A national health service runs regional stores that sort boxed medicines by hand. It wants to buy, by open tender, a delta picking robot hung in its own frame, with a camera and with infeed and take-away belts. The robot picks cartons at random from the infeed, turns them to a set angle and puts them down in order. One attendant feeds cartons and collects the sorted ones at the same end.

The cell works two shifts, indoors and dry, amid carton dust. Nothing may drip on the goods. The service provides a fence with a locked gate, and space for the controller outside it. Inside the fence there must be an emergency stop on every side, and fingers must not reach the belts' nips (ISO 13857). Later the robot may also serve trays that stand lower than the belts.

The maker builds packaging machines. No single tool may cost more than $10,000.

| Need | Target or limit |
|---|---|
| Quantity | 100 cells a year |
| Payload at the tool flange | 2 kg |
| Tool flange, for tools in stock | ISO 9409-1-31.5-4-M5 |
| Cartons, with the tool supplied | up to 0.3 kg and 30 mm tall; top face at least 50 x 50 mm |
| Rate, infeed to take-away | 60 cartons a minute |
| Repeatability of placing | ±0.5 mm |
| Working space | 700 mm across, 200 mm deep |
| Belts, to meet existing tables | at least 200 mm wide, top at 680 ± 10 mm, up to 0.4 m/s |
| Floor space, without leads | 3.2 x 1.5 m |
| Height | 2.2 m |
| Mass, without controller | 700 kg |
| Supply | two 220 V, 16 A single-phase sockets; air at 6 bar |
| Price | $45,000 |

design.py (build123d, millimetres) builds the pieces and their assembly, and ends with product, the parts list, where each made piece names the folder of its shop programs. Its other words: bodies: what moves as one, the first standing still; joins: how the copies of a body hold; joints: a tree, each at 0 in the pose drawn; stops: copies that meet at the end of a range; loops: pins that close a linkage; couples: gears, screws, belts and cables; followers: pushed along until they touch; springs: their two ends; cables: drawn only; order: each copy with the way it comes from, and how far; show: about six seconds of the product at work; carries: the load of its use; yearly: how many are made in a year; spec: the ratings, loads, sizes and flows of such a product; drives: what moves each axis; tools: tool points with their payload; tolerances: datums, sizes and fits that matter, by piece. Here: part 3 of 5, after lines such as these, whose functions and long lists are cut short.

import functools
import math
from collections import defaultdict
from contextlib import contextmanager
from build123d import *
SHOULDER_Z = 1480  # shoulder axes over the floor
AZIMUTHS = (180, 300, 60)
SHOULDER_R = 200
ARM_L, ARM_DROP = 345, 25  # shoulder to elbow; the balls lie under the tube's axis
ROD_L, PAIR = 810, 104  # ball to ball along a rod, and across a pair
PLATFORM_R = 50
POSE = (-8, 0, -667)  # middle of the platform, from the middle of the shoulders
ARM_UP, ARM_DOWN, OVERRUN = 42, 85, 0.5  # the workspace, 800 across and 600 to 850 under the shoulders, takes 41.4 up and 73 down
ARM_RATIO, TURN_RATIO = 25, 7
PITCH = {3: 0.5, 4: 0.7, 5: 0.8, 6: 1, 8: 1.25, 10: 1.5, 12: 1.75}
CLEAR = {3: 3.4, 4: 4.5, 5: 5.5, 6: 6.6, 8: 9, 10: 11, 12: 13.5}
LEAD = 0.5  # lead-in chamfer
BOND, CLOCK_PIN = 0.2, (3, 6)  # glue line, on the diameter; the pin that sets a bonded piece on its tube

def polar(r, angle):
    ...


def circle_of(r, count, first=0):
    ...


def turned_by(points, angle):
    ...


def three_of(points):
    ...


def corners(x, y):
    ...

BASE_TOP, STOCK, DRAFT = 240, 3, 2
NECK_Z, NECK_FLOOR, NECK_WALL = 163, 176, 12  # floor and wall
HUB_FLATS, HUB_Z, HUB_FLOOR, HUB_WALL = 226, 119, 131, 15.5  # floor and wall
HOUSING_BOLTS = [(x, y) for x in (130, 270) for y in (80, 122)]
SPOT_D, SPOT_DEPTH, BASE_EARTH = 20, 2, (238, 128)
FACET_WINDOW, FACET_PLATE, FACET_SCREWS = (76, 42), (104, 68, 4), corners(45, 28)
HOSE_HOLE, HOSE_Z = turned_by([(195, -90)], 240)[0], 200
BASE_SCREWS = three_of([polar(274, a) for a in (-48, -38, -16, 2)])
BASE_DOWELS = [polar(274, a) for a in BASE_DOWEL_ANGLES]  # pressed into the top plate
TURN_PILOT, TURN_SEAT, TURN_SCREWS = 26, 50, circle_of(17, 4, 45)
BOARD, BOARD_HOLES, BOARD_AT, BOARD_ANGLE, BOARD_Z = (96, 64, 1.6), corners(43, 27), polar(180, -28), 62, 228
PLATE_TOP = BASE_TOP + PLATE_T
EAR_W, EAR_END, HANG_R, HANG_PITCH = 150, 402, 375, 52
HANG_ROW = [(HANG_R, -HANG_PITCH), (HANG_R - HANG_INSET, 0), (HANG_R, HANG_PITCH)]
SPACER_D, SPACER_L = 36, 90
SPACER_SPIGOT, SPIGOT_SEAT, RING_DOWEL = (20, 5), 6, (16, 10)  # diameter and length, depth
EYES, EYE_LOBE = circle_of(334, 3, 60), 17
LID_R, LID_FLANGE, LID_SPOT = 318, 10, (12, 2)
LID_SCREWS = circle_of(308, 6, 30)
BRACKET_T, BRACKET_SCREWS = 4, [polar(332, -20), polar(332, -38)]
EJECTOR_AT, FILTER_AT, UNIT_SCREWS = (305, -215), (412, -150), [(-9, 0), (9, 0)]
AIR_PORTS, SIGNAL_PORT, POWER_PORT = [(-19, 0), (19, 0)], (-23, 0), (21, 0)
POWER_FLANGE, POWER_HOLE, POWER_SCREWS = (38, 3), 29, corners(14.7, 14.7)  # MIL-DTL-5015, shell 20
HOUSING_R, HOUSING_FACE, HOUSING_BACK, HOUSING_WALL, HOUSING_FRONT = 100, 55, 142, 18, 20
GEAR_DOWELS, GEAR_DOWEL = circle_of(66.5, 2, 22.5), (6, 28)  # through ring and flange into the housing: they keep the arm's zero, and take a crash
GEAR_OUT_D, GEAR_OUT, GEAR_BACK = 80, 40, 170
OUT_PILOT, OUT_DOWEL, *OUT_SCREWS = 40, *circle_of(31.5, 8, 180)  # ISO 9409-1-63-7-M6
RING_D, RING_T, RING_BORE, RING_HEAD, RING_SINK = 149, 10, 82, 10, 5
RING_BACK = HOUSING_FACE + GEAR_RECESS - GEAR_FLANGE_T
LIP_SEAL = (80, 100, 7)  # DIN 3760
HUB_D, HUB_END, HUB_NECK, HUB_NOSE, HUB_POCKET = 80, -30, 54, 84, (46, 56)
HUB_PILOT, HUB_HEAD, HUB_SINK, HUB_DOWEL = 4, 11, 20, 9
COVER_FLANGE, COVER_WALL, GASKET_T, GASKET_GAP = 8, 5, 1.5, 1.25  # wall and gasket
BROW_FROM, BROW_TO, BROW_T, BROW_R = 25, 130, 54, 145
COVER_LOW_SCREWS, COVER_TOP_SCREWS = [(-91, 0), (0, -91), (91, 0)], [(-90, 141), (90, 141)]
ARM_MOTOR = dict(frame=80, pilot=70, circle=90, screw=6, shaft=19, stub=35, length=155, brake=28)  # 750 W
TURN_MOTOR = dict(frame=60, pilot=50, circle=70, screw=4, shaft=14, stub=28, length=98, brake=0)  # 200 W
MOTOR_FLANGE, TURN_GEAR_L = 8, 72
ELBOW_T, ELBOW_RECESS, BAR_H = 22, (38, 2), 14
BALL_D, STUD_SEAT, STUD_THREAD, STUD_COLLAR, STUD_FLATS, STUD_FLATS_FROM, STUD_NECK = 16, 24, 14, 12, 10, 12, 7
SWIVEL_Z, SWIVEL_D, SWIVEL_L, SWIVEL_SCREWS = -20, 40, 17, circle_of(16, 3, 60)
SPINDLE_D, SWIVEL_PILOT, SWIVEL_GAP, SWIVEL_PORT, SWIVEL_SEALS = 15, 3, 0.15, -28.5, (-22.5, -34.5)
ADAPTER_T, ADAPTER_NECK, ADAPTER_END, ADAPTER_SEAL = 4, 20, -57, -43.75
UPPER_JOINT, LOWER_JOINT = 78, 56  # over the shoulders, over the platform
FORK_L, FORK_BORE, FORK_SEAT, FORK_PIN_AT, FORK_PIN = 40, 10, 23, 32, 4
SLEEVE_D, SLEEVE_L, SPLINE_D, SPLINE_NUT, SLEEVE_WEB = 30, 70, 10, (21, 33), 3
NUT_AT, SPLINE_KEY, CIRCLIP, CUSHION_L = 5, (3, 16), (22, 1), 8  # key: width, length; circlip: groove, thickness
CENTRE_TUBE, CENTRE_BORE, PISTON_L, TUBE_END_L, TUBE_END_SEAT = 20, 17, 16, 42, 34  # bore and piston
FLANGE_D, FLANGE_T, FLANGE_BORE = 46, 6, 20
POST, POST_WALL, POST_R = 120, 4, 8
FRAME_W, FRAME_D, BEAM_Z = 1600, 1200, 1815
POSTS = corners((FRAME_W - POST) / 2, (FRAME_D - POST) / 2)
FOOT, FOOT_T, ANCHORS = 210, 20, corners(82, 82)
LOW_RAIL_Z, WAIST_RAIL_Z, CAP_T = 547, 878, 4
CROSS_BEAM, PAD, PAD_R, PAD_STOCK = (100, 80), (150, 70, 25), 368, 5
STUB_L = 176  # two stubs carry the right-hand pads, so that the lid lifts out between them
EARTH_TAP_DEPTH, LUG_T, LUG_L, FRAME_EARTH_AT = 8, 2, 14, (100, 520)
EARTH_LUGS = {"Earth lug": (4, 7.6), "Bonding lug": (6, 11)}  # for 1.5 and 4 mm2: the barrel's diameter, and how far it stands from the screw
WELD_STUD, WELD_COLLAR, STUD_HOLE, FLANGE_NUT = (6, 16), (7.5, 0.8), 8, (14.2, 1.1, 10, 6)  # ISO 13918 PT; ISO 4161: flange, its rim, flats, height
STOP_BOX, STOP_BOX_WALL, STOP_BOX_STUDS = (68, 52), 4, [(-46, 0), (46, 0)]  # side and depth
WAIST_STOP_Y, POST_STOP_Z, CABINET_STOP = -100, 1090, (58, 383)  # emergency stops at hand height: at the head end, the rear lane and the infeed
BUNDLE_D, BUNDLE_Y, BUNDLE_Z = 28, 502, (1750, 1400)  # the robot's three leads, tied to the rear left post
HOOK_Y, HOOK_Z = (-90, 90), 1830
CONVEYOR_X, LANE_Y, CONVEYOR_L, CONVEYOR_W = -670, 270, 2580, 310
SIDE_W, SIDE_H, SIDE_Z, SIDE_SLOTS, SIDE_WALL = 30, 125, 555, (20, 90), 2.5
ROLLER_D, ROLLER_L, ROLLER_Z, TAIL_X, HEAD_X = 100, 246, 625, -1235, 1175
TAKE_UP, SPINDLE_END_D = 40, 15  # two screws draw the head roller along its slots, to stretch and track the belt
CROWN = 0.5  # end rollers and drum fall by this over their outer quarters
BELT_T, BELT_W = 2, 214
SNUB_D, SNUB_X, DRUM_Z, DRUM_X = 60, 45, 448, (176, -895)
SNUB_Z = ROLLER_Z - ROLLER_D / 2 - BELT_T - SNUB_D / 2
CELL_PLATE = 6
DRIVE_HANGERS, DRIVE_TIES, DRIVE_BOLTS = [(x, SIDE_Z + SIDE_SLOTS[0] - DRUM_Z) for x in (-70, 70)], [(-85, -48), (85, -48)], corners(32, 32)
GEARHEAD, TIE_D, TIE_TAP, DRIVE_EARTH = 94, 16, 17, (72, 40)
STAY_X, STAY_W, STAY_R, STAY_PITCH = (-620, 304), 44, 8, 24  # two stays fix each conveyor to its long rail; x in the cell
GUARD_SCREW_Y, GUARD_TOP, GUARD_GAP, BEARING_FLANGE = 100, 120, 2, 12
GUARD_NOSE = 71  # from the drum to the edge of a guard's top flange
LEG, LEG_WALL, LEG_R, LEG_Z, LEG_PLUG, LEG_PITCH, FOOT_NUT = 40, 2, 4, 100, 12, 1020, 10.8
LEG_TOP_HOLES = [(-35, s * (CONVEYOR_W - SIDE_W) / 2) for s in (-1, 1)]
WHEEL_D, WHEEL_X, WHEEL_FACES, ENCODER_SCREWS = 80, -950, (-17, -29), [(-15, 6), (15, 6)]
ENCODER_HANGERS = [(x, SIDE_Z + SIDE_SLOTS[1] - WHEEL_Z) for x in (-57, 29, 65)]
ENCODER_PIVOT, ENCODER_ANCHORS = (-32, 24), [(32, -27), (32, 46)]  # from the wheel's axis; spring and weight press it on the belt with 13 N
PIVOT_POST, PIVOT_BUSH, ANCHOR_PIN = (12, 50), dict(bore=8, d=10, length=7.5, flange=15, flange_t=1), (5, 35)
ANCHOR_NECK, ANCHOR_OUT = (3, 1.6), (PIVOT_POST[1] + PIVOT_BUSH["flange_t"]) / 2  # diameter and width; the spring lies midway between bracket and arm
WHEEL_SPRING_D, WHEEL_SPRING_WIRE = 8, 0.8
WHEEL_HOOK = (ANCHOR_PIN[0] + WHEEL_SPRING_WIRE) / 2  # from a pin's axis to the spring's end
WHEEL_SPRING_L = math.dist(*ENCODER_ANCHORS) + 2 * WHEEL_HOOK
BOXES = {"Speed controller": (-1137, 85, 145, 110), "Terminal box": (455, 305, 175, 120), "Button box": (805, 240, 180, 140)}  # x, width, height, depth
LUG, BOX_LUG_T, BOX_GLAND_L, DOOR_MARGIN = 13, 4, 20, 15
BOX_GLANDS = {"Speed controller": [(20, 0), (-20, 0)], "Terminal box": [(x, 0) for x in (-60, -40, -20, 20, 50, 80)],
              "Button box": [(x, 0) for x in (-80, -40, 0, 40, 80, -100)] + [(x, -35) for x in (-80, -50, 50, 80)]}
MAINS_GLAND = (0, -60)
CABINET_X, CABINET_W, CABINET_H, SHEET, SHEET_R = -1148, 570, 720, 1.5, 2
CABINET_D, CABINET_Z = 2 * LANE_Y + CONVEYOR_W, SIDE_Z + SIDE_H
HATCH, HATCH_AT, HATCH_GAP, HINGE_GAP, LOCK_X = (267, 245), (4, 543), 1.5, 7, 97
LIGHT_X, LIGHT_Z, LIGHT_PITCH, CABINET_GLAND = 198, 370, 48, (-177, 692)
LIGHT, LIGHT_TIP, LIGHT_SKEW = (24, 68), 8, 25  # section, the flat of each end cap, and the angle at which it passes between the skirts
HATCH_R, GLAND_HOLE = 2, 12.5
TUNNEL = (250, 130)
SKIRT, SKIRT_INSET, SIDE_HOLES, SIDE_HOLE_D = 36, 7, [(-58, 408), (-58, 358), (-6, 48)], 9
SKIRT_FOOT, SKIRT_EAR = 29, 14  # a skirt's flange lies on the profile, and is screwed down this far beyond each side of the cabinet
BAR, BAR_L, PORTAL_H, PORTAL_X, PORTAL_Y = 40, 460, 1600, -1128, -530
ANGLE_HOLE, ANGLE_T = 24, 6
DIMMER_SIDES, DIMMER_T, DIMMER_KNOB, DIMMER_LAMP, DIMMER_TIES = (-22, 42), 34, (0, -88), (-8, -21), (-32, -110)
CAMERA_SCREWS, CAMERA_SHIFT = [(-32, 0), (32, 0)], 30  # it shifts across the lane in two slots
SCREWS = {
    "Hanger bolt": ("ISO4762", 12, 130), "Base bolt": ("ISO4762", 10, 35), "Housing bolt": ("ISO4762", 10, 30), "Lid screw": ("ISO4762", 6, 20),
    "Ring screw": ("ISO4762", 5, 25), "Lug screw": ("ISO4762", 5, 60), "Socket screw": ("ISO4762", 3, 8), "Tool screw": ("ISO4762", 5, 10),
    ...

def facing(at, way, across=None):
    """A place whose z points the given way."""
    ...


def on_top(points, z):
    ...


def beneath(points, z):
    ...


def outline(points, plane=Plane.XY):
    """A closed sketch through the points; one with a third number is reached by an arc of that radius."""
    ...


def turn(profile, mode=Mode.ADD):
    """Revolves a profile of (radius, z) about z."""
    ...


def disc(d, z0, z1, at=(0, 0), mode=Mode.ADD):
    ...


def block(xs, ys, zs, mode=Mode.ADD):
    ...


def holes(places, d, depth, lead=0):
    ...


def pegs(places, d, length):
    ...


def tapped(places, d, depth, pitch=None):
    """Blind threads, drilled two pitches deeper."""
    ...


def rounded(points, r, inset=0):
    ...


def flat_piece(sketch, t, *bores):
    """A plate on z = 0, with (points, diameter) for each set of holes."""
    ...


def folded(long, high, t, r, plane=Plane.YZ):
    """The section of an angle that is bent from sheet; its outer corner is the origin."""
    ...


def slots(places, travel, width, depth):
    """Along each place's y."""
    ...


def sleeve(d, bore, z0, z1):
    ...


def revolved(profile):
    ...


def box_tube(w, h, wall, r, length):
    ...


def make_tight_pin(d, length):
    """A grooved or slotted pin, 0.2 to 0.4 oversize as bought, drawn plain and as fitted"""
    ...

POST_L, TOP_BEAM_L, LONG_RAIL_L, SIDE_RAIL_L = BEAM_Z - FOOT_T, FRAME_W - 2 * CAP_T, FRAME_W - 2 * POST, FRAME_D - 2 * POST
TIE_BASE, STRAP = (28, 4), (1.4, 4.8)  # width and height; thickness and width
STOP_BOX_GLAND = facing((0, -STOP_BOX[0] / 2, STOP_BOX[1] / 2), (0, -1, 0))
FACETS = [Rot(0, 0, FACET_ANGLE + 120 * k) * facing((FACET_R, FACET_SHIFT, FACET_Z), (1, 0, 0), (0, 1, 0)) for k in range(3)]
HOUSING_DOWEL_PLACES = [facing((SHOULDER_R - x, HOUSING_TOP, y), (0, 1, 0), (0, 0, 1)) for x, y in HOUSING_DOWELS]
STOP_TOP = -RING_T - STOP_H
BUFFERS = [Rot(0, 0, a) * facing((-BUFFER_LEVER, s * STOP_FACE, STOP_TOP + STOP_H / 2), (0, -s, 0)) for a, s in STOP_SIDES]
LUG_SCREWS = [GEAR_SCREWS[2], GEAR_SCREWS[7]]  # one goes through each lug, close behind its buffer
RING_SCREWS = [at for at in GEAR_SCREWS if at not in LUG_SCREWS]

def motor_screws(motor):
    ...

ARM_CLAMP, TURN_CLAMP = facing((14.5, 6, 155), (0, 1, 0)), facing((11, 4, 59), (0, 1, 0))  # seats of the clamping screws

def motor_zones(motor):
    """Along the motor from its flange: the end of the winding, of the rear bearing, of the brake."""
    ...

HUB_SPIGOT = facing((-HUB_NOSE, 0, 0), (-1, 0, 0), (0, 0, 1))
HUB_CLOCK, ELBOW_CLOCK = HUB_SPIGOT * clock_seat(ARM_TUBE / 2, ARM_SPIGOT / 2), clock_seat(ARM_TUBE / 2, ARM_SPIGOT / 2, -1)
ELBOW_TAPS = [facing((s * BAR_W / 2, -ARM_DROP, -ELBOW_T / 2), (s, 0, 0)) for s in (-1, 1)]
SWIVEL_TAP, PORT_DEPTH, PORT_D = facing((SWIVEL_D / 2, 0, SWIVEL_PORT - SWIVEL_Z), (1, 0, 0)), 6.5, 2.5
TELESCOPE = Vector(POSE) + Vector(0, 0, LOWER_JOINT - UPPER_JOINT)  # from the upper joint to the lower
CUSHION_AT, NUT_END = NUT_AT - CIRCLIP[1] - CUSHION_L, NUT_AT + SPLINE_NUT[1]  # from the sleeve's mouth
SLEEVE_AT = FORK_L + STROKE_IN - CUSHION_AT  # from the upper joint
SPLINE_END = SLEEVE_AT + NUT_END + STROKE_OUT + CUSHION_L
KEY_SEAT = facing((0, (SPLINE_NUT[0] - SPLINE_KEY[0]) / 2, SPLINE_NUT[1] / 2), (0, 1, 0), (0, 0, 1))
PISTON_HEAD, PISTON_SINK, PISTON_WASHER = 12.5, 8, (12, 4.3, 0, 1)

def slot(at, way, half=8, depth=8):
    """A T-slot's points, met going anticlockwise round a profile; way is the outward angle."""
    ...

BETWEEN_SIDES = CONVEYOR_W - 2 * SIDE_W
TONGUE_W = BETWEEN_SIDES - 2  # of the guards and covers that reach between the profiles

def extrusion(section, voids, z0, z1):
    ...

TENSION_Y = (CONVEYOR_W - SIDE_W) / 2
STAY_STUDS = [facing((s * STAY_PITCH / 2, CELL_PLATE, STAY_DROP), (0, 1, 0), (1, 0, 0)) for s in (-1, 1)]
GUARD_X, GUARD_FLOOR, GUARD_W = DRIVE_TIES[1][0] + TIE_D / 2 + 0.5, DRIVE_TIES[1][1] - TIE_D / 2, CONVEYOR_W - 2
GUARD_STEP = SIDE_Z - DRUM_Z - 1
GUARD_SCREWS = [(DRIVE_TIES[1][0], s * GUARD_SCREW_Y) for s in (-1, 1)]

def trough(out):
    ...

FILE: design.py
def make_drum_guard():
    """Two alike shut in drum and snub rollers. The top flange is a nip guard: from profile to profile it lies 5 under the belt and 5 from the snub roller"""
    with BuildPart() as guard:
        extrude(trough(SHEET), GUARD_W / 2, both=True)
        extrude(trough(0), GUARD_W / 2, both=True, mode=Mode.SUBTRACT)
        for s in (-1, 1):
            block((-100, 100), (s * TONGUE_W / 2, s * GUARD_W), (GUARD_STEP, GUARD_TOP), Mode.SUBTRACT)
        block((-GUARD_NOSE, GUARD_NOSE), (-GUARD_W, GUARD_W), (GUARD_STEP, GUARD_TOP), Mode.SUBTRACT)
        split(bisect_by=Plane.YZ.offset(GUARD_GAP / 2))
        holes(on_top(GUARD_SCREWS, GUARD_FLOOR), CLEAR[5], SHEET)
    return guard.part


def spindle_ends(length):
    return on_top([(0, 0)], length / 2) + beneath([(0, 0)], -length / 2)


TIE_CROSS_TAPS = [facing((0, -TIE_D / 2, s * GUARD_SCREW_Y), (0, -1, 0)) for s in (-1, 1)]


def make_tie_rod():
    with BuildPart() as rod:
        disc(TIE_D, -CONVEYOR_W / 2, CONVEYOR_W / 2)
        tapped(spindle_ends(CONVEYOR_W), 8, TIE_TAP)
        holes(TIE_CROSS_TAPS, 5, TIE_D)
    return rod.part


def roller_spindle(length, taps, depth=18):
    with BuildPart() as spindle:
        disc(SPINDLE_END_D, -length / 2, length / 2)
        disc(20, 12 - ROLLER_L / 2, ROLLER_L / 2 - 12)
        holes(taps, 8, depth)
    return spindle.part


def roller(d, crown=0):
    end, r = ROLLER_L / 2, d / 2
    face = [(r - crown, -end), (r, -end / 2), (r, end / 2), (r - crown, end)] if crown else [(r, -end), (r, end)]
    return revolved([(7.55, -end), *face, (7.55, end), (7.55, end - 11.9), (r - 3, end - 11.9), (r - 3, 11.9 - end), (7.55, 11.9 - end)])


def make_end_roller():
    return roller(ROLLER_D, CROWN)


def make_end_spindle():
    return roller_spindle(BETWEEN_SIDES, spindle_ends(BETWEEN_SIDES))


TENSION_TAPS = [facing((SPINDLE_END_D / 2, 0, s * TENSION_Y), (1, 0, 0)) for s in (-1, 1)]


def make_head_spindle():
    """Its ends slide in the profiles' slots; inside each profile a tension screw is tapped through it."""
    return roller_spindle(CONVEYOR_W, TENSION_TAPS, SPINDLE_END_D)


def make_snub_roller():
    return roller(SNUB_D)


def make_snub_spindle():
    return roller_spindle(CONVEYOR_W, spindle_ends(CONVEYOR_W))


PLATE_FACE = CONVEYOR_W / 2 + CELL_PLATE


def make_drive_drum():
    """The bearing's journal is at +z, the end for the gearhead, with its key DIN 6885 6 x 6, at -z."""
    with BuildPart() as drum:
        add(roller(ROLLER_D, CROWN))
        disc(20, -PLATE_FACE - 70, PLATE_FACE + 34)
        block((6.5, 12.5), (-3, 3), (-PLATE_FACE - 65, -PLATE_FACE - 15))
    return drum.part


def make_flange_bearing():
    """UCF204: 86 square, four holes of 12 at 64 pitch."""
    with BuildPart() as housing:
        extrude(rounded(corners(43, 43), 10), BEARING_FLANGE)
        turn([(0, BEARING_FLANGE), (32, BEARING_FLANGE), (29, 25.5), (0, 25.5)])
        turn([(0, 0), (15.05, 0), (15.05, 6.5), (23.55, 6.5), (23.55, 23.5), (15.05, 23.5), (15.05, 25.5), (0, 25.5)], Mode.SUBTRACT)
        holes(on_top(DRIVE_BOLTS, BEARING_FLANGE), 12, BEARING_FLANGE)
    return housing.part


def make_bearing_insert():
    return revolved([(10, 2.3), (15, 2.3), (15, 6.55), (23.5, 6.55), (23.5, 23.45), (15, 23.45), (15, 33.3), (10, 33.3)])


def make_belt_gearmotor():
    with BuildPart() as motor:
        extrude(rounded(corners(45, 45), 6), GEARHEAD)
        pegs([facing((45, 0, GEARHEAD / 2), (1, 0, 0))], 88, 150)
        fillet(motor.edges().sort_by(Axis.X)[-1], 12)
        turn([(0, 0), (15.05, 0), (15.05, 30), (30, 30), (30, 50), (15.05, 50), (15.05, GEARHEAD), (0, GEARHEAD)], Mode.SUBTRACT)
        holes(on_top(DRIVE_BOLTS, GEARHEAD), CLEAR[6], GEARHEAD)
    return motor.part


def make_gearmotor_output():
    with BuildPart() as output:
        turn([(10.02, 3), (15, 3), (15, 30.05), (29.5, 30.05), (29.5, 49.95), (15, 49.95), (15, GEARHEAD - 3), (10.02, GEARHEAD - 3)])
        block((0, 12.8), (-3.02, 3.02), (3, GEARHEAD - 3), Mode.SUBTRACT)
    return output.part


def belt_loop(drum_x, lift):
    """The belt's line at lift over its inner face: anticlockwise round the end rollers and the drum, clockwise over the snub rollers."""
    inner, outer = ROLLER_D / 2 + lift, -(SNUB_D / 2 + BELT_T - lift)
    wheels = [(HEAD_X, ROLLER_Z, inner), (TAIL_X, ROLLER_Z, inner), (drum_x - SNUB_X, SNUB_Z, outer), (drum_x, DRUM_Z, inner), (drum_x + SNUB_X, SNUB_Z, outer)]
    runs = [math.atan2(b[1] - a[1], b[0] - a[0]) + math.asin((a[2] - b[2]) / math.dist(a[:2], b[:2])) for a, b in zip(wheels, wheels[1:] + wheels[:1])]
    points = []
    for (x, z, r), on, off in zip(wheels, runs[-1:] + runs, runs):
        wrap = math.copysign((off - on if r > 0 else on - off) % math.tau, r)
        points += [(x + r * math.sin(on + wrap * k / 2), z - r * math.cos(on + wrap * k / 2), -r)[:3 if k else 2] for k in range(3)]
    return outline(points, Plane.XZ)


def belt(drum_x):
    with BuildPart() as piece:
        extrude(belt_loop(drum_x, BELT_T), BELT_W / 2, both=True)
        extrude(belt_loop(drum_x, 0), BELT_W / 2, both=True, mode=Mode.SUBTRACT)
    return piece.part


def make_front_belt():
    return belt(DRUM_X[0])


def make_rear_belt():
    return belt(DRUM_X[1])


LEG_L, LEG_BAR_L, STRETCHER_L = SIDE_Z - CELL_PLATE - LEG_Z, CONVEYOR_W - 2 * LEG, LEG_PITCH - LEG


def make_leg():
    return box_tube(LEG, LEG, LEG_WALL, LEG_R, LEG_L)


def make_leg_bar():
    return box_tube(LEG, LEG, LEG_WALL, LEG_R, LEG_BAR_L)


def make_stretcher():
    return box_tube(LEG, LEG, LEG_WALL, LEG_R, STRETCHER_L)


def make_leg_plug():
    return flat_piece(rounded(corners(LEG / 2, LEG / 2), LEG_R), LEG_PLUG, ([(0, 0)], 12))


def make_leg_top():
    return flat_piece(rounded([(-50, -CONVEYOR_W / 2), (LEG / 2 + 4, -CONVEYOR_W / 2), (LEG / 2 + 4, CONVEYOR_W / 2), (-50, CONVEYOR_W / 2)], 3), CELL_PLATE,
                      (LEG_TOP_HOLES, CLEAR[6]))


def make_levelling_foot():
    return revolved([(0, 0), (29, 0), (29, 5), (12, 18), (9, 30), (6, 30), (6, 125), (0, 125)])


def make_encoder_bracket():
    """Its upstand carries the pivot of the encoder's arm."""
    plan = rounded([(-72, -84), (80, -84), (80, -18), (-20, -18), (-20, 42), (-44, 42), (-44, -18), (-72, -18)], 4)
    return flat_piece(plan, CELL_PLATE, ([*ENCODER_HANGERS, ENCODER_PIVOT], CLEAR[6]), (ENCODER_ANCHORS[:1], ANCHOR_PIN[0]))


def make_encoder_arm():
    """Trails from its pivot; the spring pulls its nose down."""
    plan = rounded([(-50, 22), (-18, -22), (20, -22), (40, 4), (40, 55), (24, 55), (24, 18), (-8, 18), (-34, 42)], 5)
    return flat_piece(plan, CELL_PLATE, (ENCODER_SCREWS, CLEAR[4]), ([(0, 0)], 12), ([ENCODER_PIVOT], PIVOT_BUSH["d"]), (ENCODER_ANCHORS[1:], ANCHOR_PIN[0]))


PIVOT_ENDS, PIVOT_TAP_DEPTH, PIVOT_SHOULDER = on_top([(0, 0)], PIVOT_POST[1]) + beneath([(0, 0)], 0), 14, 8


def make_pivot_post():
    with BuildPart() as post:
        disc(PIVOT_POST[0], 0, PIVOT_POST[1])
        holes(PIVOT_ENDS, 6, PIVOT_TAP_DEPTH)
    return post.part


def make_pivot_screw():
    """ISO 7379; the end of its shoulder is z = 0."""
    r, top = PIVOT_BUSH["bore"] / 2, PIVOT_SHOULDER + 5.5
    with BuildPart() as screw:
        turn([(0, -11), (3, -11), (3, 0), (r, 0), (r, PIVOT_SHOULDER), (6.5, PIVOT_SHOULDER), (6.5, top), (0, top)])
        with BuildSketch(Plane.XY.offset(top)):
            RegularPolygon(2, 6, major_radius=False)
        extrude(amount=-3, mode=Mode.SUBTRACT)
    return screw.part


def make_anchor_pin():
    """DIN 1469: the spring's loop lies in its neck."""
    low = CELL_PLATE + ANCHOR_OUT - ANCHOR_NECK[1] / 2
    with BuildPart() as pin:
        add(make_tight_pin(*ANCHOR_PIN))
        add(sleeve(ANCHOR_PIN[0] + 1, ANCHOR_NECK[0], low, low + ANCHOR_NECK[1]), mode=Mode.SUBTRACT)
    return pin.part


def make_wheel_spring():
    """Its two loops are drawn as cross holes"""
    with BuildPart() as spring:
        add(sleeve(WHEEL_SPRING_D, WHEEL_SPRING_D - 2 * WHEEL_SPRING_WIRE, 0, WHEEL_SPRING_L))
        holes([facing((0, WHEEL_SPRING_D / 2, z), (0, 1, 0)) for z in (WHEEL_HOOK, WHEEL_SPRING_L - WHEEL_HOOK)], ANCHOR_PIN[0] + 0.1, WHEEL_SPRING_D)
    return spring.part


def make_belt_encoder():
    with BuildPart() as encoder:
        turn([(4.03, 0), (24, 0), (24, 42), (21, 45), (0, 45), (0, 30), (8, 30), (8, 20), (4.03, 20)])
        holes(beneath(ENCODER_SCREWS, 0), 4, 9)
    return encoder.part


def make_encoder_shaft():
    return revolved([(0, WHEEL_FACES[1]), (4, WHEEL_FACES[1]), (4, 20.05), (7.9, 20.05), (7.9, 29.95), (0, 29.95)])


WHEEL_TAP = facing((0, 9, WHEEL_FACES[0] + 5), (0, 1, 0))


def make_measuring_wheel():
    near, far = WHEEL_FACES
    with BuildPart() as wheel:
        turn([(4.02, far), (WHEEL_D / 2, far), (WHEEL_D / 2, near), (9, near), (9, near + 10), (4.02, near + 10)])
        holes([WHEEL_TAP], 4, 9)
    return wheel.part


def box_back(name):
    """The middle of a box's back, with z pointing out."""
    return facing((0, -BOXES[name][2] / 2, -BOXES[name][3]), (0, 0, -1), (1, 0, 0))

def enclosure(name):
    """Hangs by two lugs from y = 0; its front is z = 0, its glands are on its back."""
    _, w, h, depth = BOXES[name]
    with BuildPart() as box:
        extrude(rounded([(-w / 2, -h), (w / 2, -h), (w / 2, 0), (-w / 2, 0)], 3), -depth)
        block((-w / 2 - 2 * LUG + 3, w / 2 + 2 * LUG - 3), (-BOX_LUG_T, 0), (-SIDE_W, 0))
        block((1.5 - w / 2, w / 2 - 1.5), (1.5 - h, -1.5), (1.5 - depth, -4), Mode.SUBTRACT)
        holes([facing((s * (w / 2 + LUG), 0, -SIDE_W / 2), (0, 1, 0)) for s in (-1, 1)], CLEAR[6], BOX_LUG_T)
        pegs([box_back(name) * Pos(at) for at in BOX_GLANDS[name]], 15, BOX_GLAND_L)
    return box.part


LID_CORNERS = [(x, y - BOXES["Terminal box"][2] / 2) for x, y in corners(BOXES["Terminal box"][1] / 2 - 14, BOXES["Terminal box"][2] / 2 - 14)]
BUTTONS, HANDLE, DIAL = [(-44, -44), (19, -44)], (56, -60), (0, -75)


def make_terminal_box():
    _, w, h, _ = BOXES["Terminal box"]
    with BuildPart() as box:
        add(enclosure("Terminal box"))
        block((26 - w / 2, w / 2 - 26), (26 - h, -26), (-5, 0), Mode.SUBTRACT)
        holes(on_top(LID_CORNERS, 0), 4, 4)
    return box.part


def make_terminal_lid():
    _, w, h, _ = BOXES["Terminal box"]
    return flat_piece(rounded([(-w / 2, -h), (w / 2, -h), (w / 2, 0), (-w / 2, 0)], 3), 2, (LID_CORNERS, CLEAR[4]))


def make_button_box():
    _, w, h, _ = BOXES["Button box"]
    with BuildPart() as box:
        add(enclosure("Button box"))
        for margin, front, mode in ((DOOR_MARGIN - 3, 0, Mode.SUBTRACT), (DOOR_MARGIN, 1, Mode.ADD)):
            block((margin - w / 2, w / 2 - margin), (margin - h, -margin), (-2.5, front), mode)
        holes(on_top(BUTTONS + [HANDLE], 1), 22, 5)
        pegs([box_back("Button box") * Pos(MAINS_GLAND)], 27, BOX_GLAND_L)
    return box.part


LEGEND, LEGEND_T = (32, 28, 17), 1  # width, top and foot of the field, from the button's middle


def make_legend_holder():
    w, top, foot = LEGEND
    with BuildPart() as holder:
        disc(w, 0, LEGEND_T)
        block((-w / 2, w / 2), (0, top), (0, LEGEND_T))
        block((-w / 2, w / 2), (foot, top), (0, 3 * LEGEND_T))
        disc(22.3, 0, LEGEND_T, mode=Mode.SUBTRACT)
    return holder.part


def make_start_button():
    return revolved([(0, -35), (9, -35), (9, -8), (11, -8), (11, 0), (16, 0), (16, 9), (12, 9), (12, 13), (0, 13)])


def make_stop_button():
    return revolved([(0, -35), (9, -35), (9, -8), (11, -8), (11, 0), (15, 0), (15, 9), (11, 9), (11, 16), (18, 16), (18, 22), (12, 26), (0, 26)])


def make_mains_plug():
    """IEC 60309, whose grip takes the thick lead; drawn without its pins"""
    return revolved([(0, 0), (21.8, 0), (21.8, 37), (26, 37), (26, 95), (16, 130), (0, 130)])


def make_box_handle():
    with BuildPart() as handle:
        extrude(rounded(corners(13, 42), 4), 7)
        disc(22, -10, 0)
        holes(on_top([(0, -22)], 7), 12, 2)
    return handle.part


def make_speed_controller():
    with BuildPart() as box:
        add(enclosure("Speed controller"))
        holes(on_top([DIAL], 0), 22, 4)
    return box.part


def make_speed_dial():
    with BuildPart() as dial:
        extrude(rounded(corners(31, 52), 3), 4)
        disc(22, -10, 0)
        pegs(on_top([(0, 14)], 4), 22, 14)
        block((-8, 8), (-38, -16), (4, 9))
    return dial.part


# Vision cabinet: z from its lower edge

LIGHT_SCREWS = [(x, LIGHT_Z + s * LIGHT_PITCH / 2) for x in (-LIGHT_X, LIGHT_X) for s in (-1, 1)]
BAR_X = (BAR_L + BAR) / 2
ROOF_SCREWS = [(PORTAL_X - CABINET_X + x, y) for x in (-BAR_X, BAR_X) for y in (-380, -160)]
CAMERA_SLOTS = [(x, y - LANE_Y) for x, y in CAMERA_SCREWS]
CABINET_INSIDE = CABINET_D / 2 - SHEET
CABINET_GLANDS = [facing((CABINET_GLAND[0], s * CABINET_D / 2, CABINET_GLAND[1]), (0, s, 0), (1, 0, 0)) for s in (-1, 1)]


def arch(half, high, r):
    with BuildSketch(Plane.YZ) as sketch:
        Rectangle(2 * half, high, align=(Align.CENTER, Align.MIN))
        fillet(sketch.vertices().group_by(Axis.Y)[-1], r)
    return sketch.sketch


def make_cabinet_hood():
    with BuildPart() as hood:
        extrude(arch(CABINET_D / 2, CABINET_H, SHEET_R + SHEET), CABINET_W / 2, both=True)
        extrude(arch(CABINET_INSIDE, CABINET_H - SHEET, SHEET_R), CABINET_W / 2, both=True, mode=Mode.SUBTRACT)
        with BuildSketch(Plane.XZ.offset(CABINET_D / 2)):
            with Locations(HATCH_AT):
                RectangleRounded(*HATCH, HATCH_R)
        extrude(amount=-SHEET, mode=Mode.SUBTRACT)
        holes([facing((x, CABINET_D / 2, z), (0, 1, 0)) for x, z in LIGHT_SCREWS], CLEAR[6], CABINET_D)
        holes(on_top(ROOF_SCREWS, CABINET_H), CLEAR[6], SHEET)
        slots(on_top(CAMERA_SLOTS, CABINET_H), CAMERA_SHIFT, CLEAR[6], SHEET)
        holes(CABINET_GLANDS, GLAND_HOLE, SHEET)
        block((-CABINET_W, CABINET_W), (-CABINET_D, CABINET_D), (0, SKIRT), Mode.SUBTRACT)
    return hood.part


SKIRT_L, SKIRT_HOLES = CABINET_W - 2 * SKIRT_INSET, [(s * (CABINET_W / 2 + SKIRT_EAR), SIDE_W / 2) for s in (-1, 1)]


def skirt_plan():
    """The flange, from its bend on."""
    x, y = CABINET_W / 2 + 2 * SKIRT_EAR, SHEET_R + SHEET
    return rounded([(-x, y), (x, y), (x, SKIRT_FOOT), (-x, SKIRT_FOOT)], 3)


def make_cabinet_skirt():
    """Front and back stand on the conveyors by these angles, which are screwed into the profiles' top slots and so tie the lanes together."""
    with BuildPart() as skirt:
        extrude(folded(SKIRT_FOOT, SKIRT, SHEET, SHEET_R), SKIRT_L / 2, both=True)
        extrude(skirt_plan(), SHEET)
        holes(on_top(SKIRT_HOLES, SHEET), CLEAR[6], SHEET)
    return skirt.part


def make_cabinet_side():
    with BuildSketch() as plan:
        with Locations((0, SKIRT)):
            Rectangle(2 * CABINET_INSIDE, CABINET_H - SHEET - SKIRT, align=(Align.CENTER, Align.MIN))
        fillet(plan.vertices().group_by(Axis.Y)[-1], SHEET_R)
        with Locations((-LANE_Y, 0), (LANE_Y, 0)):
            RectangleRounded(TUNNEL[0], 2 * TUNNEL[1], 10, mode=Mode.SUBTRACT)
    return flat_piece(plan.sketch, SHEET, (SIDE_HOLES, SIDE_HOLE_D))


def make_hatch():
    x, y = HATCH[0] / 2, HATCH[1] / 2 - HATCH_GAP
    return flat_piece(rounded([(HINGE_GAP - x, -y), (x - HATCH_GAP, -y), (x - HATCH_GAP, y), (HINGE_GAP - x, y)], 2), SHEET, ([(LOCK_X, 0)], 16.3))


def make_hatch_stop():
    return flat_piece(rounded(corners(100, 15), 2), SHEET)


HINGE_OUT = 1  # the pin lies this far before the cabinet's face


def make_hinge_fixed_leaf():
    """The pin along y; +z is outside the cabinet."""
    inside = -HINGE_OUT - SHEET
    with BuildPart() as leaf:
        block((-22, -1), (-100, 100), (inside - 1.2, inside))
        for y in (-100, 50):
            pegs([facing((0, y, 0), (0, 1, 0))], 5, 50)
            block((-2.2, -1), (y, y + 50), (inside, 0))
        pegs([facing((0, -50, 0), (0, 1, 0))], 2.4, 100)
    return leaf.part


def make_hinge_moving_leaf():
    inside = -HINGE_OUT - SHEET
    with BuildPart() as leaf:
        block((1, 22), (-49.8, 49.8), (inside - 1.2, inside))
        block((1, 2.2), (-49.8, 49.8), (inside, 0))
        pegs([facing((0, -49.8, 0), (0, 1, 0))], 5, 99.6)
        holes([facing((0, 50, 0), (0, 1, 0))], 2.5, 100)
    return leaf.part


def make_lock_body():
    return revolved([(5.05, -16), (8, -16), (8, 0), (11, 0), (10, 4), (6.55, 4), (6.55, -2), (5.05, -2)])


def make_lock_plug():
    with BuildPart() as plug:
        turn([(0, -16.1), (5, -16.1), (5, -1.95), (6.5, -1.95), (6.5, 4), (0, 4)])
        block((-3.5, 3.5), (-3.5, 3.5), (-18, -16.1))
        block((-0.8, 0.8), (-4, 4), (0, 4), Mode.SUBTRACT)
        holes(beneath([(0, 0)], -18), 4, 9)
    return plug.part


def make_lock_tongue():
    with BuildPart() as tongue:
        block((-9, 22), (-8, 8), (-18.1, -16.1))
        block((20, 22), (-8, 8), (-16.1, -SHEET - 0.4))
        block((22, 48), (-8, 8), (-SHEET - 2.4, -SHEET - 0.4))
        block((-3.53, 3.53), (-3.53, 3.53), (-19, -16), Mode.SUBTRACT)
    return tongue.part


def make_bar_light():
    with BuildPart() as light:
        with BuildSketch(Plane.XZ) as plan:
            Rectangle(LIGHT[0], 2 * CABINET_INSIDE)
            chamfer(plan.vertices(), (LIGHT[0] - LIGHT_TIP) / 2)
        extrude(amount=LIGHT[1] / 2, both=True)
        holes(LIGHT_TAPS, 6, 10)
    return light.part


LIGHT_TAPS = [end * Pos(0, s * LIGHT_PITCH / 2) for end in spindle_ends(2 * CABINET_INSIDE) for s in (-1, 1)]

# Portal: slotted profile 40 x 40

BAR_SECTION = [p for a in range(-90, 270, 90) for p in (*turned_by([(BAR / 2 - 1.5, -BAR / 2), (BAR / 2, 1.5 - BAR / 2)], a), *slot(polar(BAR / 2, a), a, 10, 12))]
BAR_VOIDS = [circle_of(3.6, 12)] + [[(x + u, y + v) for u, v in corners(2.5, 2.5)] for x, y in corners(15, 15)]


def make_portal_post():
    return extrusion(BAR_SECTION, BAR_VOIDS, 0, PORTAL_H)


def make_portal_bar():
    return extrusion(BAR_SECTION, BAR_VOIDS, 0, BAR_L)


def make_post_cap():
    """Its ribbed peg grips in the profile's core; drawn smooth"""
    with BuildPart() as cap:
        extrude(rounded(corners(BAR / 2, BAR / 2), 2), 4)
        disc(7, -10, 0)
    return cap.part


ANGLE_SEATS = [Pos(ANGLE_HOLE, 0, 0), facing((0, 0, ANGLE_HOLE), (1, 0, 0), (0, 0, 1))]


def make_corner_bracket():
    with BuildPart() as bracket:
        extrude(outline([(0, 0), (BAR, 0), (BAR, ANGLE_T), (ANGLE_T, BAR), (0, BAR)], Plane.XZ), 18, both=True)
        block((ANGLE_T, BAR), (-15, 15), (ANGLE_T, BAR), Mode.SUBTRACT)
        holes([seat * Pos(0, 0, ANGLE_T) for seat in ANGLE_SEATS], CLEAR[6], ANGLE_T)
    return bracket.part


TIE_ROOM = 13  # for the leads, before the post


def strap_round(inside, r):
    with BuildPart() as tie:
        extrude(rounded(inside, r + STRAP[0], -STRAP[0]), STRAP[1])
        extrude(rounded(inside, r), STRAP[1], mode=Mode.SUBTRACT)
    return tie.part


def make_post_tie():
    return strap_round([(-BAR / 2, -BAR / 2 - TIE_ROOM), (BAR / 2, -BAR / 2 - TIE_ROOM), (BAR / 2, BAR / 2), (-BAR / 2, BAR / 2)], 1)


def make_dimmer_tie():
    (left, right), front = DIMMER_SIDES, -BAR / 2 - DIMMER_T
    return strap_round([(left, front), (right, front), (right, -BAR / 2), (BAR / 2, BAR / 2), (left, BAR / 2)], 0.1)


def make_dimmer():
    left, right = DIMMER_SIDES
    with BuildPart() as dimmer:
        extrude(rounded([(left, -118), (right, -118), (right, -12), (left, -12)], 5), DIMMER_T)
        block((-10, 10), (-14, 10), (0, CELL_PLATE))
        pegs(on_top([DIMMER_KNOB], DIMMER_T), 20, 12)
        pegs(on_top([DIMMER_LAMP], DIMMER_T), 8, 3)
        with Locations((*DIMMER_KNOB, DIMMER_T)), PolarLocations(14, 7, -30, 280):
            Box(4, 1, 0.6, mode=Mode.SUBTRACT)  # the knob's scale
        holes(on_top([(0, 0)], CELL_PLATE), CLEAR[6], CELL_PLATE)
    return dimmer.part


def make_camera():
    """With its mount and lens, it hangs under the roof"""
    with BuildPart() as camera:
        block((-42, 42), (-22, 22), (-10, 0))
        block((-22, 22), (-22, 22), (-70, -10))
        disc(34, -115, -70)
        holes(on_top(CAMERA_SCREWS, 0), 6, 10)
    return camera.part


# Places, bodies, joints and the order of assembly
# Every screw, stud and nut on the robot, and the cup's holder, goes in with medium locking compound.

AT, BODIES = defaultdict(list), {"frame": []}
ORDER, JOINS, JOINTS, LOOPS, COUPLES, DRIVES, STOPS, SPRINGS, CABLES = ([] for _ in range(9))
BENCH = [ORDER]
X, Y, Z = (1, 0, 0), (0, 1, 0), (0, 0, 1)
BACK_X, BACK_Y, DOWN = (-1, 0, 0), (0, -1, 0), (0, 0, -1)
WORLD, FLIP = Location(), Rot(180, 0, 0)


def point(frame, *at):
    return [round(v, 4) for v in (frame * Pos(*at)).position]


def toward(frame, way):
    return [round(v, 6) for v in (frame * Pos(way)).position - frame.position]


def place(name, *places, body="frame"):
    """Adds copies of a piece and gives their names."""
    names = [f"{name}-{len(AT[name]) + k + 1}" for k in range(len(places))]
    AT[name] += places
    BODIES.setdefault(body, []).extend(names)
    return names


def put(copies, frame=None, way=Z, travel=0, **more):
    """A step of the assembly: the copies come from that way of the frame."""
    BENCH[-1].append({"put": copies, **({"from": toward(frame, way), "travel": travel} if frame else {}), **more})
    return copies


def fit(name, at, way=Z, travel=50, body="frame"):
    return put(place(name, at, body=body), at, way, travel)[0]


def screw(name, places, body="frame"):
    """Screws that point the same way go in at one step."""
    return put(place(name, *places, body=body), places[0], Z, SCREWS[name][2] + 25)


def nuts(places):
    put(place("Flange nut", *places), places[0], Z, WELD_STUD[1] + 5)


def earth(at, lug="Bonding lug", on_stud=False):
    """One wire's lug under a screw or nut of its own, on bare metal; gives the place where the wire ends."""
    fit(lug, at, Z, 20)
    if on_stud:
        nuts([at * Pos(0, 0, LUG_T)])
    else:
        screw("Earth screw", [at * Pos(0, 0, LUG_T)])
    return at * Pos(EARTH_LUGS[lug][1], 0, LUG_L)


def join(a, b, how):
    JOINS.append([a, b, how])


def weld_studs(places, on):
    """Shot on before the powder coat, and masked."""
    JOINS.extend([stud, on, "weld"] for stud in put(place("Weld stud", *places), places[0], Z, 20))


def stop_station(at, on):
    """An emergency stop in its box; gives the place where its lead ends."""
    weld_studs([at * p for p in on_top(STOP_BOX_STUDS, 0)], on)
    fit("Stop box", at, Z, 30)
    nuts([at * p for p in on_top(STOP_BOX_STUDS, BOX_LUG_T)])
    fit("Stop button", at * Pos(0, 0, STOP_BOX[1]))
    return at * STOP_BOX_GLAND * Pos(0, 0, BOX_GLAND_L)


def bond(piece, tube, seat, body):
    """Glues a piece to its tube; before the glue sets, a pin through the tube's wall gives it its angle and place."""
    join(piece, tube, "glue")
    join(fit("Clocking pin", seat * Pos(0, 0, -CLOCK_PIN[1]), Z, 15, body), piece, "press")


def hinge(name, on, moves, frame, way=Z, **more):
    JOINTS.append({"name": name, "type": "hinge", "on": on, "moves": moves, "at": point(frame), "axis": toward(frame, way), **more})


@contextmanager
def aside(name):
    BENCH.append([])
    yield
    ORDER.append({"group": name, "steps": BENCH.pop()})


def thread(d, start, length, male=False, pitch=None, way=DOWN):
    return {"male": male, "d": d, "pitch": pitch or PITCH[d], "from": point(start), "to": point(start, Vector(way) * length)}


# Welded frame
posts = []
for x, y in POSTS:
    with aside(f"post {len(posts) + 1}"):
        foot = put(place("Foot plate", Pos(x, y, 0)))[0]
        posts.append(fit("Post", Pos(x, y, FOOT_T)))
    join(foot, posts[-1], "weld")
put(["@post 1"])
front_rail = fit("Long rail", facing((-LONG_RAIL_L / 2, POSTS[0][1], LOW_RAIL_Z), X, Y))
put(["@post 2"], WORLD, X, 300)
JOINS += [[front_rail, post, "weld"] for post in posts[:2]]
top_z = BEAM_Z + POST / 2
beams = [fit("Top beam", facing((CAP_T - FRAME_W / 2, POSTS[0][1], top_z), X, Y), Y, 150)]
waist = fit("Side rail", facing((POSTS[1][0], -SIDE_RAIL_L / 2, WAIST_RAIL_Z), Y, X))
top_rail = fit("Side rail", facing((POSTS[0][0], -SIDE_RAIL_L / 2, top_z), Y, X))
HANG_Z = SHOULDER_Z + PLATE_TOP + SPACER_L
carrier_z = HANG_Z + PAD[2] + CROSS_BEAM[1] / 2
carriers = [fit("Cross beam", facing((-HANG_R, -SIDE_RAIL_L / 2, carrier_z), Y, X))]
put(["@post 3"], WORLD, Y, 300)
rear_rail = fit("Long rail", facing((-LONG_RAIL_L / 2, POSTS[2][1], LOW_RAIL_Z), X, Y), X, 200)
put(["@post 4"], WORLD, Y, 300)
beams.append(fit("Top beam", facing((CAP_T - FRAME_W / 2, POSTS[2][1], top_z), X, Y), Y, 150))
JOINS += [[rear_rail, post, "weld"] for post in posts[2:]] + [[waist, post, "weld"] for post in posts[1:3]]
for beam, under, (_, y) in zip(beams, (posts[:2], posts[2:]), POSTS[::2]):
    stub = facing((polar(HANG_R, AZIMUTHS[1])[0], math.copysign(SIDE_RAIL_L / 2, y), carrier_z), (0, -y, 0), X)
    carriers.append(fit("Hanger stub", stub))
    join(fit("Stub cap", stub * Pos(0, 0, STUB_L)), carriers[-1], "weld")
    JOINS += [[beam, other, "weld"] for other in (*under, top_rail, carriers[0], carriers[-1])]
    for s in (-1, 1):
        join(fit("Beam cap", facing((s * (FRAME_W / 2 - CAP_T), y, top_z), (s, 0, 0), Y)), beam, "weld")
for a, carrier in zip(AZIMUTHS, carriers):
    join(fit("Hanger pad", Pos(*polar(PAD_R, a), HANG_Z) * Rot(0, 0, a + 90), DOWN), carrier, "weld")
HOOKS = [Pos(POSTS[0][0] + POST / 2, y, HOOK_Z) for y in HOOK_Y]
for at in HOOKS:
    join(fit("Cable hook", at, X, 30), top_rail, "weld")
STAYS = [[facing((x, s * SIDE_RAIL_L / 2, SIDE_Z), DOWN, (s, 0, 0)) for x in STAY_X] for s in (-1, 1)]
for rail, stays in zip((front_rail, rear_rail), STAYS):
    weld_studs([stay * stud * Pos(0, 0, -CELL_PLATE) for stay in stays for stud in STAY_STUDS], rail)
EARTH_STUD = facing((FRAME_EARTH_AT[0], -SIDE_RAIL_L / 2, FRAME_EARTH_AT[1]), Y, X)
weld_studs([EARTH_STUD], front_rail)
STOP_ENDS = [stop_station(facing((FRAME_W / 2, WAIST_STOP_Y, WAIST_RAIL_Z), X, Y), waist),
             stop_station(facing((POSTS[3][0], FRAME_D / 2, POST_STOP_Z), Y, BACK_X), posts[3])]
BUNDLE_TIES = [facing((POSTS[3][0] + POST / 2, BUNDLE_Y, z), X, Y) for z in BUNDLE_Z]
for at in BUNDLE_TIES:
    join(fit("Cable tie", at, Z, 30), posts[3], "glue")
FRAME_EARTH = earth(EARTH_STUD * Pos(0, 0, WELD_COLLAR[1]), on_stud=True)

# Shoulders and upper arms
CENTRE = Pos(0, 0, SHOULDER_Z)
SECTORS = [CENTRE * Rot(0, 0, a) for a in AZIMUTHS]
BASE = SECTORS[0]
SHOULDERS = [sector * facing((SHOULDER_R, 0, 0), Y, BACK_X) for sector in SECTORS]
PLATFORM = CENTRE * Pos(POSE)


def shoulder_angle(azimuth, pose=POSE):
    """Degrees below level at which an upper arm holds the platform in that pose."""
    (u, t), = turned_by([pose[:2]], -azimuth)
    u, down, lever = u + PLATFORM_R - SHOULDER_R, -pose[2], math.hypot(ARM_L, ARM_DROP)
    reach = math.hypot(u, down)
    return math.degrees(math.atan2(down, u) - math.acos((lever ** 2 + reach ** 2 + t ** 2 - ROD_L ** 2) / (2 * lever * reach)) - math.atan2(ARM_DROP, ARM_L))


def fit_motor(kind, motor, at, rotor_body):
    """The servo motor with its inside, its screws and the plugs of its two leads."""
    winding, _, brake = motor_zones(motor)
    case, rotor = place(f"{kind} motor", at)[0], place(f"{kind} motor rotor", at, body=rotor_body)[0]
    inside = place(f"{kind} motor stator", at) + place(f"{kind} motor bearing", at * Pos(0, 0, 2), at * Pos(0, 0, winding)) + place(f"{kind} motor encoder", at)
    inside += place("Arm motor brake", at) if motor["brake"] else []
    sockets = [at * facing((0, motor["frame"] / 2 + 8, z), Y, X) for z in (winding - 10, brake + 14)]
    put([case, rotor, *inside, *place(f"{kind} motor plug", *sockets)], at, Z, motor["stub"] + 20)
    screw(f"{kind} motor screw", [at * p for p in on_top(motor_screws(motor), MOTOR_FLANGE)])
    return case, rotor, [p * Pos(0, 0, 14) for p in sockets]


ANGLES = [shoulder_angle(a) for a in AZIMUTHS]
ARMS = [shoulder * Rot(0, 0, angle) for shoulder, angle in zip(SHOULDERS, ANGLES)]
MOTOR_PLUGS = []
for n, (shoulder, arm, angle) in enumerate(zip(SHOULDERS, ARMS, ANGLES), 1):
    body, rotor_body, ring_at = f"upper arm {n}", f"rotor {n}", shoulder * Pos(0, 0, RING_BACK)
    with aside(f"ring {n}"):
        ring = put(place("Seal ring", ring_at))[0]
        join(fit("Lip seal", ring_at * Pos(0, 0, -LIP_SEAL[2] - 0.5), Z, 20), ring, "press")
    with aside(f"arm {n}"):
        hub = put(place("Arm hub", arm, body=body))[0]
        tube = fit("Arm tube", arm * HUB_SPIGOT, Z, 60, body)
        elbow_at = arm * facing((ELBOW_T / 2 - ARM_L, 0, 0), X, DOWN)
        elbow = fit("Elbow crosspiece", elbow_at, DOWN, 60, body)
        bond(hub, tube, arm * HUB_CLOCK, body)
        bond(elbow, tube, elbow_at * ELBOW_CLOCK, body)
        for tap in ELBOW_TAPS:
            fit("Ball stud", elbow_at * tap * Pos(0, 0, STUD_SEAT) * FLIP, DOWN, 25, body)
    with aside(f"drive {n}"):
        housing = put(place("Motor housing", shoulder))[0]
        dowels = place("Gear dowel", *[ring_at * p for p in on_top(GEAR_DOWELS, LEAD - RING_T)])
        JOINS += [[pin, housing, "press"] for pin in put(dowels, shoulder, DOWN, 25)]
        output, sun = place("Arm gearbox output", arm, body=body)[0], place("Arm gearbox input", shoulder, body=rotor_body)[0]
        put([*place("Arm gearbox", shoulder), *place("Arm gearbox bearing", shoulder), output, sun], shoulder, DOWN, 130)
        join(fit("Hub dowel", arm * Pos(*OUT_DOWEL, GEAR_OUT - 8), DOWN, 25, body), output, "press")
        put([f"@ring {n}"], shoulder, DOWN, 30)
        screw("Ring screw", [ring_at * p for p in beneath(RING_SCREWS, RING_SINK - RING_T)])
        screw("Lug screw", [ring_at * p for p in beneath(LUG_SCREWS, RING_SINK + STOP_TOP)])
        for seat in BUFFERS:
            fit("Buffer", ring_at * seat, Z, 15)
        case, rotor, plugs = fit_motor("Arm", ARM_MOTOR, shoulder * Pos(0, 0, GEAR_BACK), rotor_body)
        put(place("Arm clamp screw", shoulder * ARM_CLAMP, body=rotor_body), shoulder * ARM_CLAMP, Z, 60)
    MOTOR_PLUGS.append(plugs)
    join(sun, rotor, "clamp")
    # The controller also keeps the platform in its workspace. Beyond it the centre shaft's cushions are met, and then the rods let go of their balls.
    hinge(f"shoulder {n}", "frame", body, shoulder, range=[round(-ARM_UP - angle, 1), round(ARM_DOWN - angle, 1)])
    hinge(rotor_body, "frame", rotor_body, shoulder * Pos(0, 0, GEAR_BACK))
    COUPLES.append({"follows": rotor_body, "drive": f"shoulder {n}", "ratio": ARM_RATIO, "between": [sun, output], "unit": True})
    DRIVES.append({"joint": f"shoulder {n}", "by": [case, rotor], "rated": 56, "peak": 150, "speed": 700, "brake": True})

# Base
PLUG_PLATE, AIR_PLATE, SERVICE_PLATE = (BASE * facet for facet in FACETS)
TURN_GEAR, TOP = BASE * Pos(0, 0, HUB_FLOOR), BASE * Pos(0, 0, PLATE_TOP)
BOARD_PLACE = BASE * Pos(*BOARD_AT, BOARD_Z) * Rot(0, 0, BOARD_ANGLE)
EJECTOR, FILTER = CENTRE * Pos(*EJECTOR_AT, PLATE_TOP + BRACKET_T), CENTRE * Pos(*FILTER_AT, PLATE_TOP)
OUTLETS = [PLUG_PLATE * p for p in on_top([SIGNAL_PORT, POWER_PORT], FACET_PLATE[2])]
AIR_PORT, VALVE_GLAND = (AIR_PLATE * p for p in on_top(AIR_PORTS, FACET_PLATE[2]))
RELEASE, HOSE_PORT = SERVICE_PLATE * Pos(0, 0, FACET_PLATE[2]), BASE * beneath([HOSE_HOLE], HOSE_Z)[0]
FITTINGS = [("Plug plate", PLUG_PLATE, [("Socket outlet", "Socket nut", OUTLETS[0]), ("Power socket", None, OUTLETS[1])]),
            ("Air plate", AIR_PLATE, [("Air fitting", "Gland nut", AIR_PORT), ("Gland", "Gland nut", VALVE_GLAND)]),
            ("Service plate", SERVICE_PLATE, [("Release button", "Lock ring", RELEASE)])]
for name, plate, fittings in FITTINGS:
    with aside(name.lower()):
        put(place(name, plate))
        for fitting, nut, at in fittings:
            fit(fitting, at)
            if nut:
                fit(nut, at * Pos(0, 0, -FACET_PLATE[2]) * FLIP, Z, 30)
            else:
                screw("Socket screw", [at * p for p in on_top(POWER_SCREWS, POWER_FLANGE[1])])
with aside("valves"):
    put(place("Valve bracket", CENTRE * Pos(0, 0, PLATE_TOP)))
    put(place("Ejector", EJECTOR) + place("Vacuum valve", EJECTOR) + place("Silencer", EJECTOR * facing((22, 0, 26), X)), WORLD, Z, 30)
    screw("Valve screw", [EJECTOR * p for p in beneath(UNIT_SCREWS, -BRACKET_T)])
    put(place("Filter head", FILTER) + place("Filter body", FILTER) + place("Filter bowl", FILTER), WORLD, DOWN, 30)
    screw("Valve screw", [FILTER * p for p in on_top(UNIT_SCREWS, BRACKET_T)])
with aside("drive 4"):
    turn_output, turn_sun = place("Turn gearbox output", TURN_GEAR, body="turn shaft")[0], place("Turn gearbox input", TURN_GEAR, body="rotor 4")[0]
    put([*place("Turn gearbox", TURN_GEAR), turn_output, turn_sun])
    turn_case, turn_rotor, plugs = fit_motor("Turn", TURN_MOTOR, TURN_GEAR * Pos(0, 0, TURN_GEAR_L), "rotor 4")
    put(place("Turn clamp screw", TURN_GEAR * TURN_CLAMP, body="rotor 4"), TURN_GEAR * TURN_CLAMP, Z, 50)
    MOTOR_PLUGS.append(plugs)
with aside("top plate"):
    top_plate = put(place("Top plate", BASE * Pos(0, 0, BASE_TOP)))[0]
    JOINS += [[pin, top_plate, "press"] for pin in put(place("Dowel", *[BASE * p for p in on_top(BASE_DOWELS, BASE_TOP - 8)]), WORLD, DOWN, 25)]
with aside("body"):
    base = put(place("Base body", BASE))[0]
    dowels = place("Dowel", *[shoulder * p * Pos(0, 0, -11) for shoulder in SHOULDERS for p in HOUSING_DOWEL_PLACES])
    JOINS += [[pin, base, "press"] for pin in put(dowels, WORLD, DOWN, 25)]
    for n, sector in enumerate(SECTORS, 1):
        put([f"@drive {n}"], WORLD, DOWN, 300)
        screw("Housing bolt", [sector * p for p in on_top(HOUSING_BOLTS, NECK_FLOOR - SPOT_DEPTH)])
    put(["@drive 4"], WORLD, Z, 150)
    fit("Centre flange", BASE * Pos(0, 0, HUB_Z), DOWN, 30)
    screw("Flange screw", [BASE * p for p in beneath(TURN_SCREWS, HUB_Z - FLANGE_T)])
    fit("Brake board", BOARD_PLACE)
    screw("Board screw", [BOARD_PLACE * p for p in on_top(BOARD_HOLES, BOARD[2])])
    BODY_EARTH = earth(BASE * Pos(*BASE_EARTH, NECK_FLOOR - SPOT_DEPTH) * Rot(0, 0, 180), "Earth lug")
    for name, plate, _ in FITTINGS:
        put([f"@{name.lower()}"], plate, Z, 50)
        screw("Plate screw", [plate * p for p in on_top(FACET_SCREWS, FACET_PLATE[2])])
    fit("Air fitting", HOSE_PORT)
    put(["@top plate"], WORLD, Z, 90)
    screw("Base bolt", [TOP * p for p in on_top(BASE_SCREWS, 0)])
    fit("Lid", TOP, Z, 70)
    screw("Lid screw", [TOP * p for p in on_top(LID_SCREWS, LID_FLANGE - LID_SPOT[1])])
    put(place("Lifting eye", *[TOP * Pos(x, y) * Rot(0, 0, math.degrees(math.atan2(y, x)) + 45) for x, y in EYES]), WORLD, Z, 25)  # turned aside, so that the lid passes
    put(["@valves"], WORLD, X, 150)
    screw("Lid screw", [CENTRE * p for p in on_top(BRACKET_SCREWS, PLATE_TOP + BRACKET_T)])
    spacers = put(place("Spacer", *[TOP * p for p in on_top(three_of(HANG_ROW), 0)]), WORLD, Z, 30)
    ring_dowels = put(place("Ring dowel", *[sector * Pos(*HANG_ROW[1], PLATE_TOP + SPACER_L - RING_DOWEL[1] / 2) for sector in SECTORS[:2]]), WORLD, Z, 20)
    JOINS += [[spacer, top_plate, "press"] for spacer in spacers] + [[dowel, spacer, "press"] for dowel, spacer in zip(ring_dowels, spacers[1::3])]
put(["@body"], path=[[0, 0, -300], [0, -1400, 0]])
screw("Hanger bolt", [sector * p for sector in SECTORS for p in beneath(HANG_ROW, BASE_TOP)])
for n, arm in enumerate(ARMS, 1):
    put([f"@arm {n}"], path=[toward(arm, (0, 0, -40)), [0, 0, -300]])
    screw("Hub screw", [arm * p for p in beneath(OUT_SCREWS, HUB_END + HUB_SINK)], f"upper arm {n}")
for shoulder in SHOULDERS:
    cover_at = shoulder * Pos(0, 0, HOUSING_BACK + GASKET_GAP)
    fit("Cover gasket", shoulder * Pos(0, 0, HOUSING_BACK), Z, 220)
    fit("Motor cover", cover_at, Z, 220)
    screw("Cover screw", [cover_at * p for p in on_top(COVER_LOW_SCREWS, COVER_FLANGE)])
    screw("Brow screw", [cover_at * p for p in on_top(COVER_TOP_SCREWS, BROW_T)])
for name, at in zip(("Cable plug", "Power plug"), OUTLETS):
    fit(name, at, Z, 30)
join(turn_sun, turn_rotor, "clamp")

# Centre shaft and platform
UPPER_CROSS, LOWER_CROSS = CENTRE * Pos(0, 0, UPPER_JOINT), PLATFORM * Pos(0, 0, LOWER_JOINT)
SHAFT = facing(UPPER_CROSS.position, TELESCOPE, Vector(Y).cross(TELESCOPE))
SLEEVE, TUBE_END = SHAFT * Pos(0, 0, SLEEVE_AT), SHAFT * Pos(0, 0, TELESCOPE.length) * FLIP * Rot(0, 0, 90)
PLATFORM_BODY = PLATFORM * Rot(0, 0, AZIMUTHS[2])
SWIVEL = PLATFORM_BODY * Pos(0, 0, SWIVEL_Z)


def pin_fork(fork, at, shaft, body):
    pin = fit("Fork pin", at * facing((-9, 0, FORK_PIN_AT), X), Z, 25, body)
    JOINS.extend([[pin, fork, "press"], [pin, shaft, "press"]])

with aside("centre shaft"):
    spline, spline_nut = put(place("Spline shaft", SHAFT, body="spline shaft") + place("Spline nut", SLEEVE * Pos(0, 0, NUT_AT), body="centre tube"))
    join(fit("Parallel key", SLEEVE * Pos(0, 0, NUT_AT) * KEY_SEAT, Z, 10, "centre tube"), spline_nut, "press")
    sleeve_copy = fit("Spline sleeve", SLEEVE * Rot(0, 0, 90), Z, 400, "centre tube")
    fit("Circlip", SLEEVE * Pos(0, 0, NUT_AT - CIRCLIP[1]), DOWN, 130, "centre tube")
    cushions = [fit("Sleeve cushion", SLEEVE * Pos(0, 0, CUSHION_AT), DOWN, 130, "centre tube"),
                fit("Piston cushion", SHAFT * Pos(0, 0, SPLINE_END - CUSHION_L), Z, 20, "spline shaft")]
    JOINS += [[cushions[0], sleeve_copy, "press"], [cushions[1], spline, "press"]]
    piston_floor = SHAFT * Pos(0, 0, SPLINE_END + PISTON_L - PISTON_SINK)
    fit("Guide piston", SHAFT * Pos(0, 0, SPLINE_END), Z, 20, "spline shaft")
    fit("Piston washer", piston_floor, Z, 20, "spline shaft")
    screw("Piston screw", [piston_floor * Pos(0, 0, PISTON_WASHER[3])], "spline shaft")
    tube = fit("Centre tube", SLEEVE * Pos(0, 0, NUT_END + SLEEVE_WEB), Z, 370, "centre tube")
    tube_end = fit("Tube end", TUBE_END, DOWN, 50, "centre tube")
    top_fork, shaft_fork = place("Joint fork", UPPER_CROSS, body="turn shaft")[0], place("Joint fork", SHAFT * Rot(0, 0, 90), body="spline shaft")[0]
    put([top_fork, shaft_fork, *place("Joint cross", UPPER_CROSS, body="upper cross")], SHAFT, DOWN, 30)
    pin_fork(shaft_fork, SHAFT * Rot(0, 0, 90), spline, "spline shaft")
    tube_fork, spindle_fork = place("Joint fork", TUBE_END, body="centre tube")[0], place("Joint fork", LOWER_CROSS * FLIP, body="spindle")[0]
    put([tube_fork, spindle_fork, *place("Joint cross", LOWER_CROSS, body="lower cross")], SHAFT, Z, 30)
    pin_fork(tube_fork, TUBE_END, tube_end, "centre tube")
put(["@centre shaft"], WORLD, DOWN, 40)
pin_fork(top_fork, UPPER_CROSS, turn_output, "turn shaft")
JOINS += [[tube, sleeve_copy, "glue"], [tube, tube_end, "glue"]]
TOOL = PLATFORM * Pos(0, 0, ADAPTER_END)
with aside("swivel"):
    put(place("Vacuum swivel", SWIVEL, body="platform"))
    for z, way in zip(SWIVEL_SEALS, (Z, DOWN)):
        fit("Swivel seal", PLATFORM * Pos(0, 0, z), way, 10, "platform")
    fit("Hose nipple", SWIVEL * SWIVEL_TAP, Z, 15, "platform")
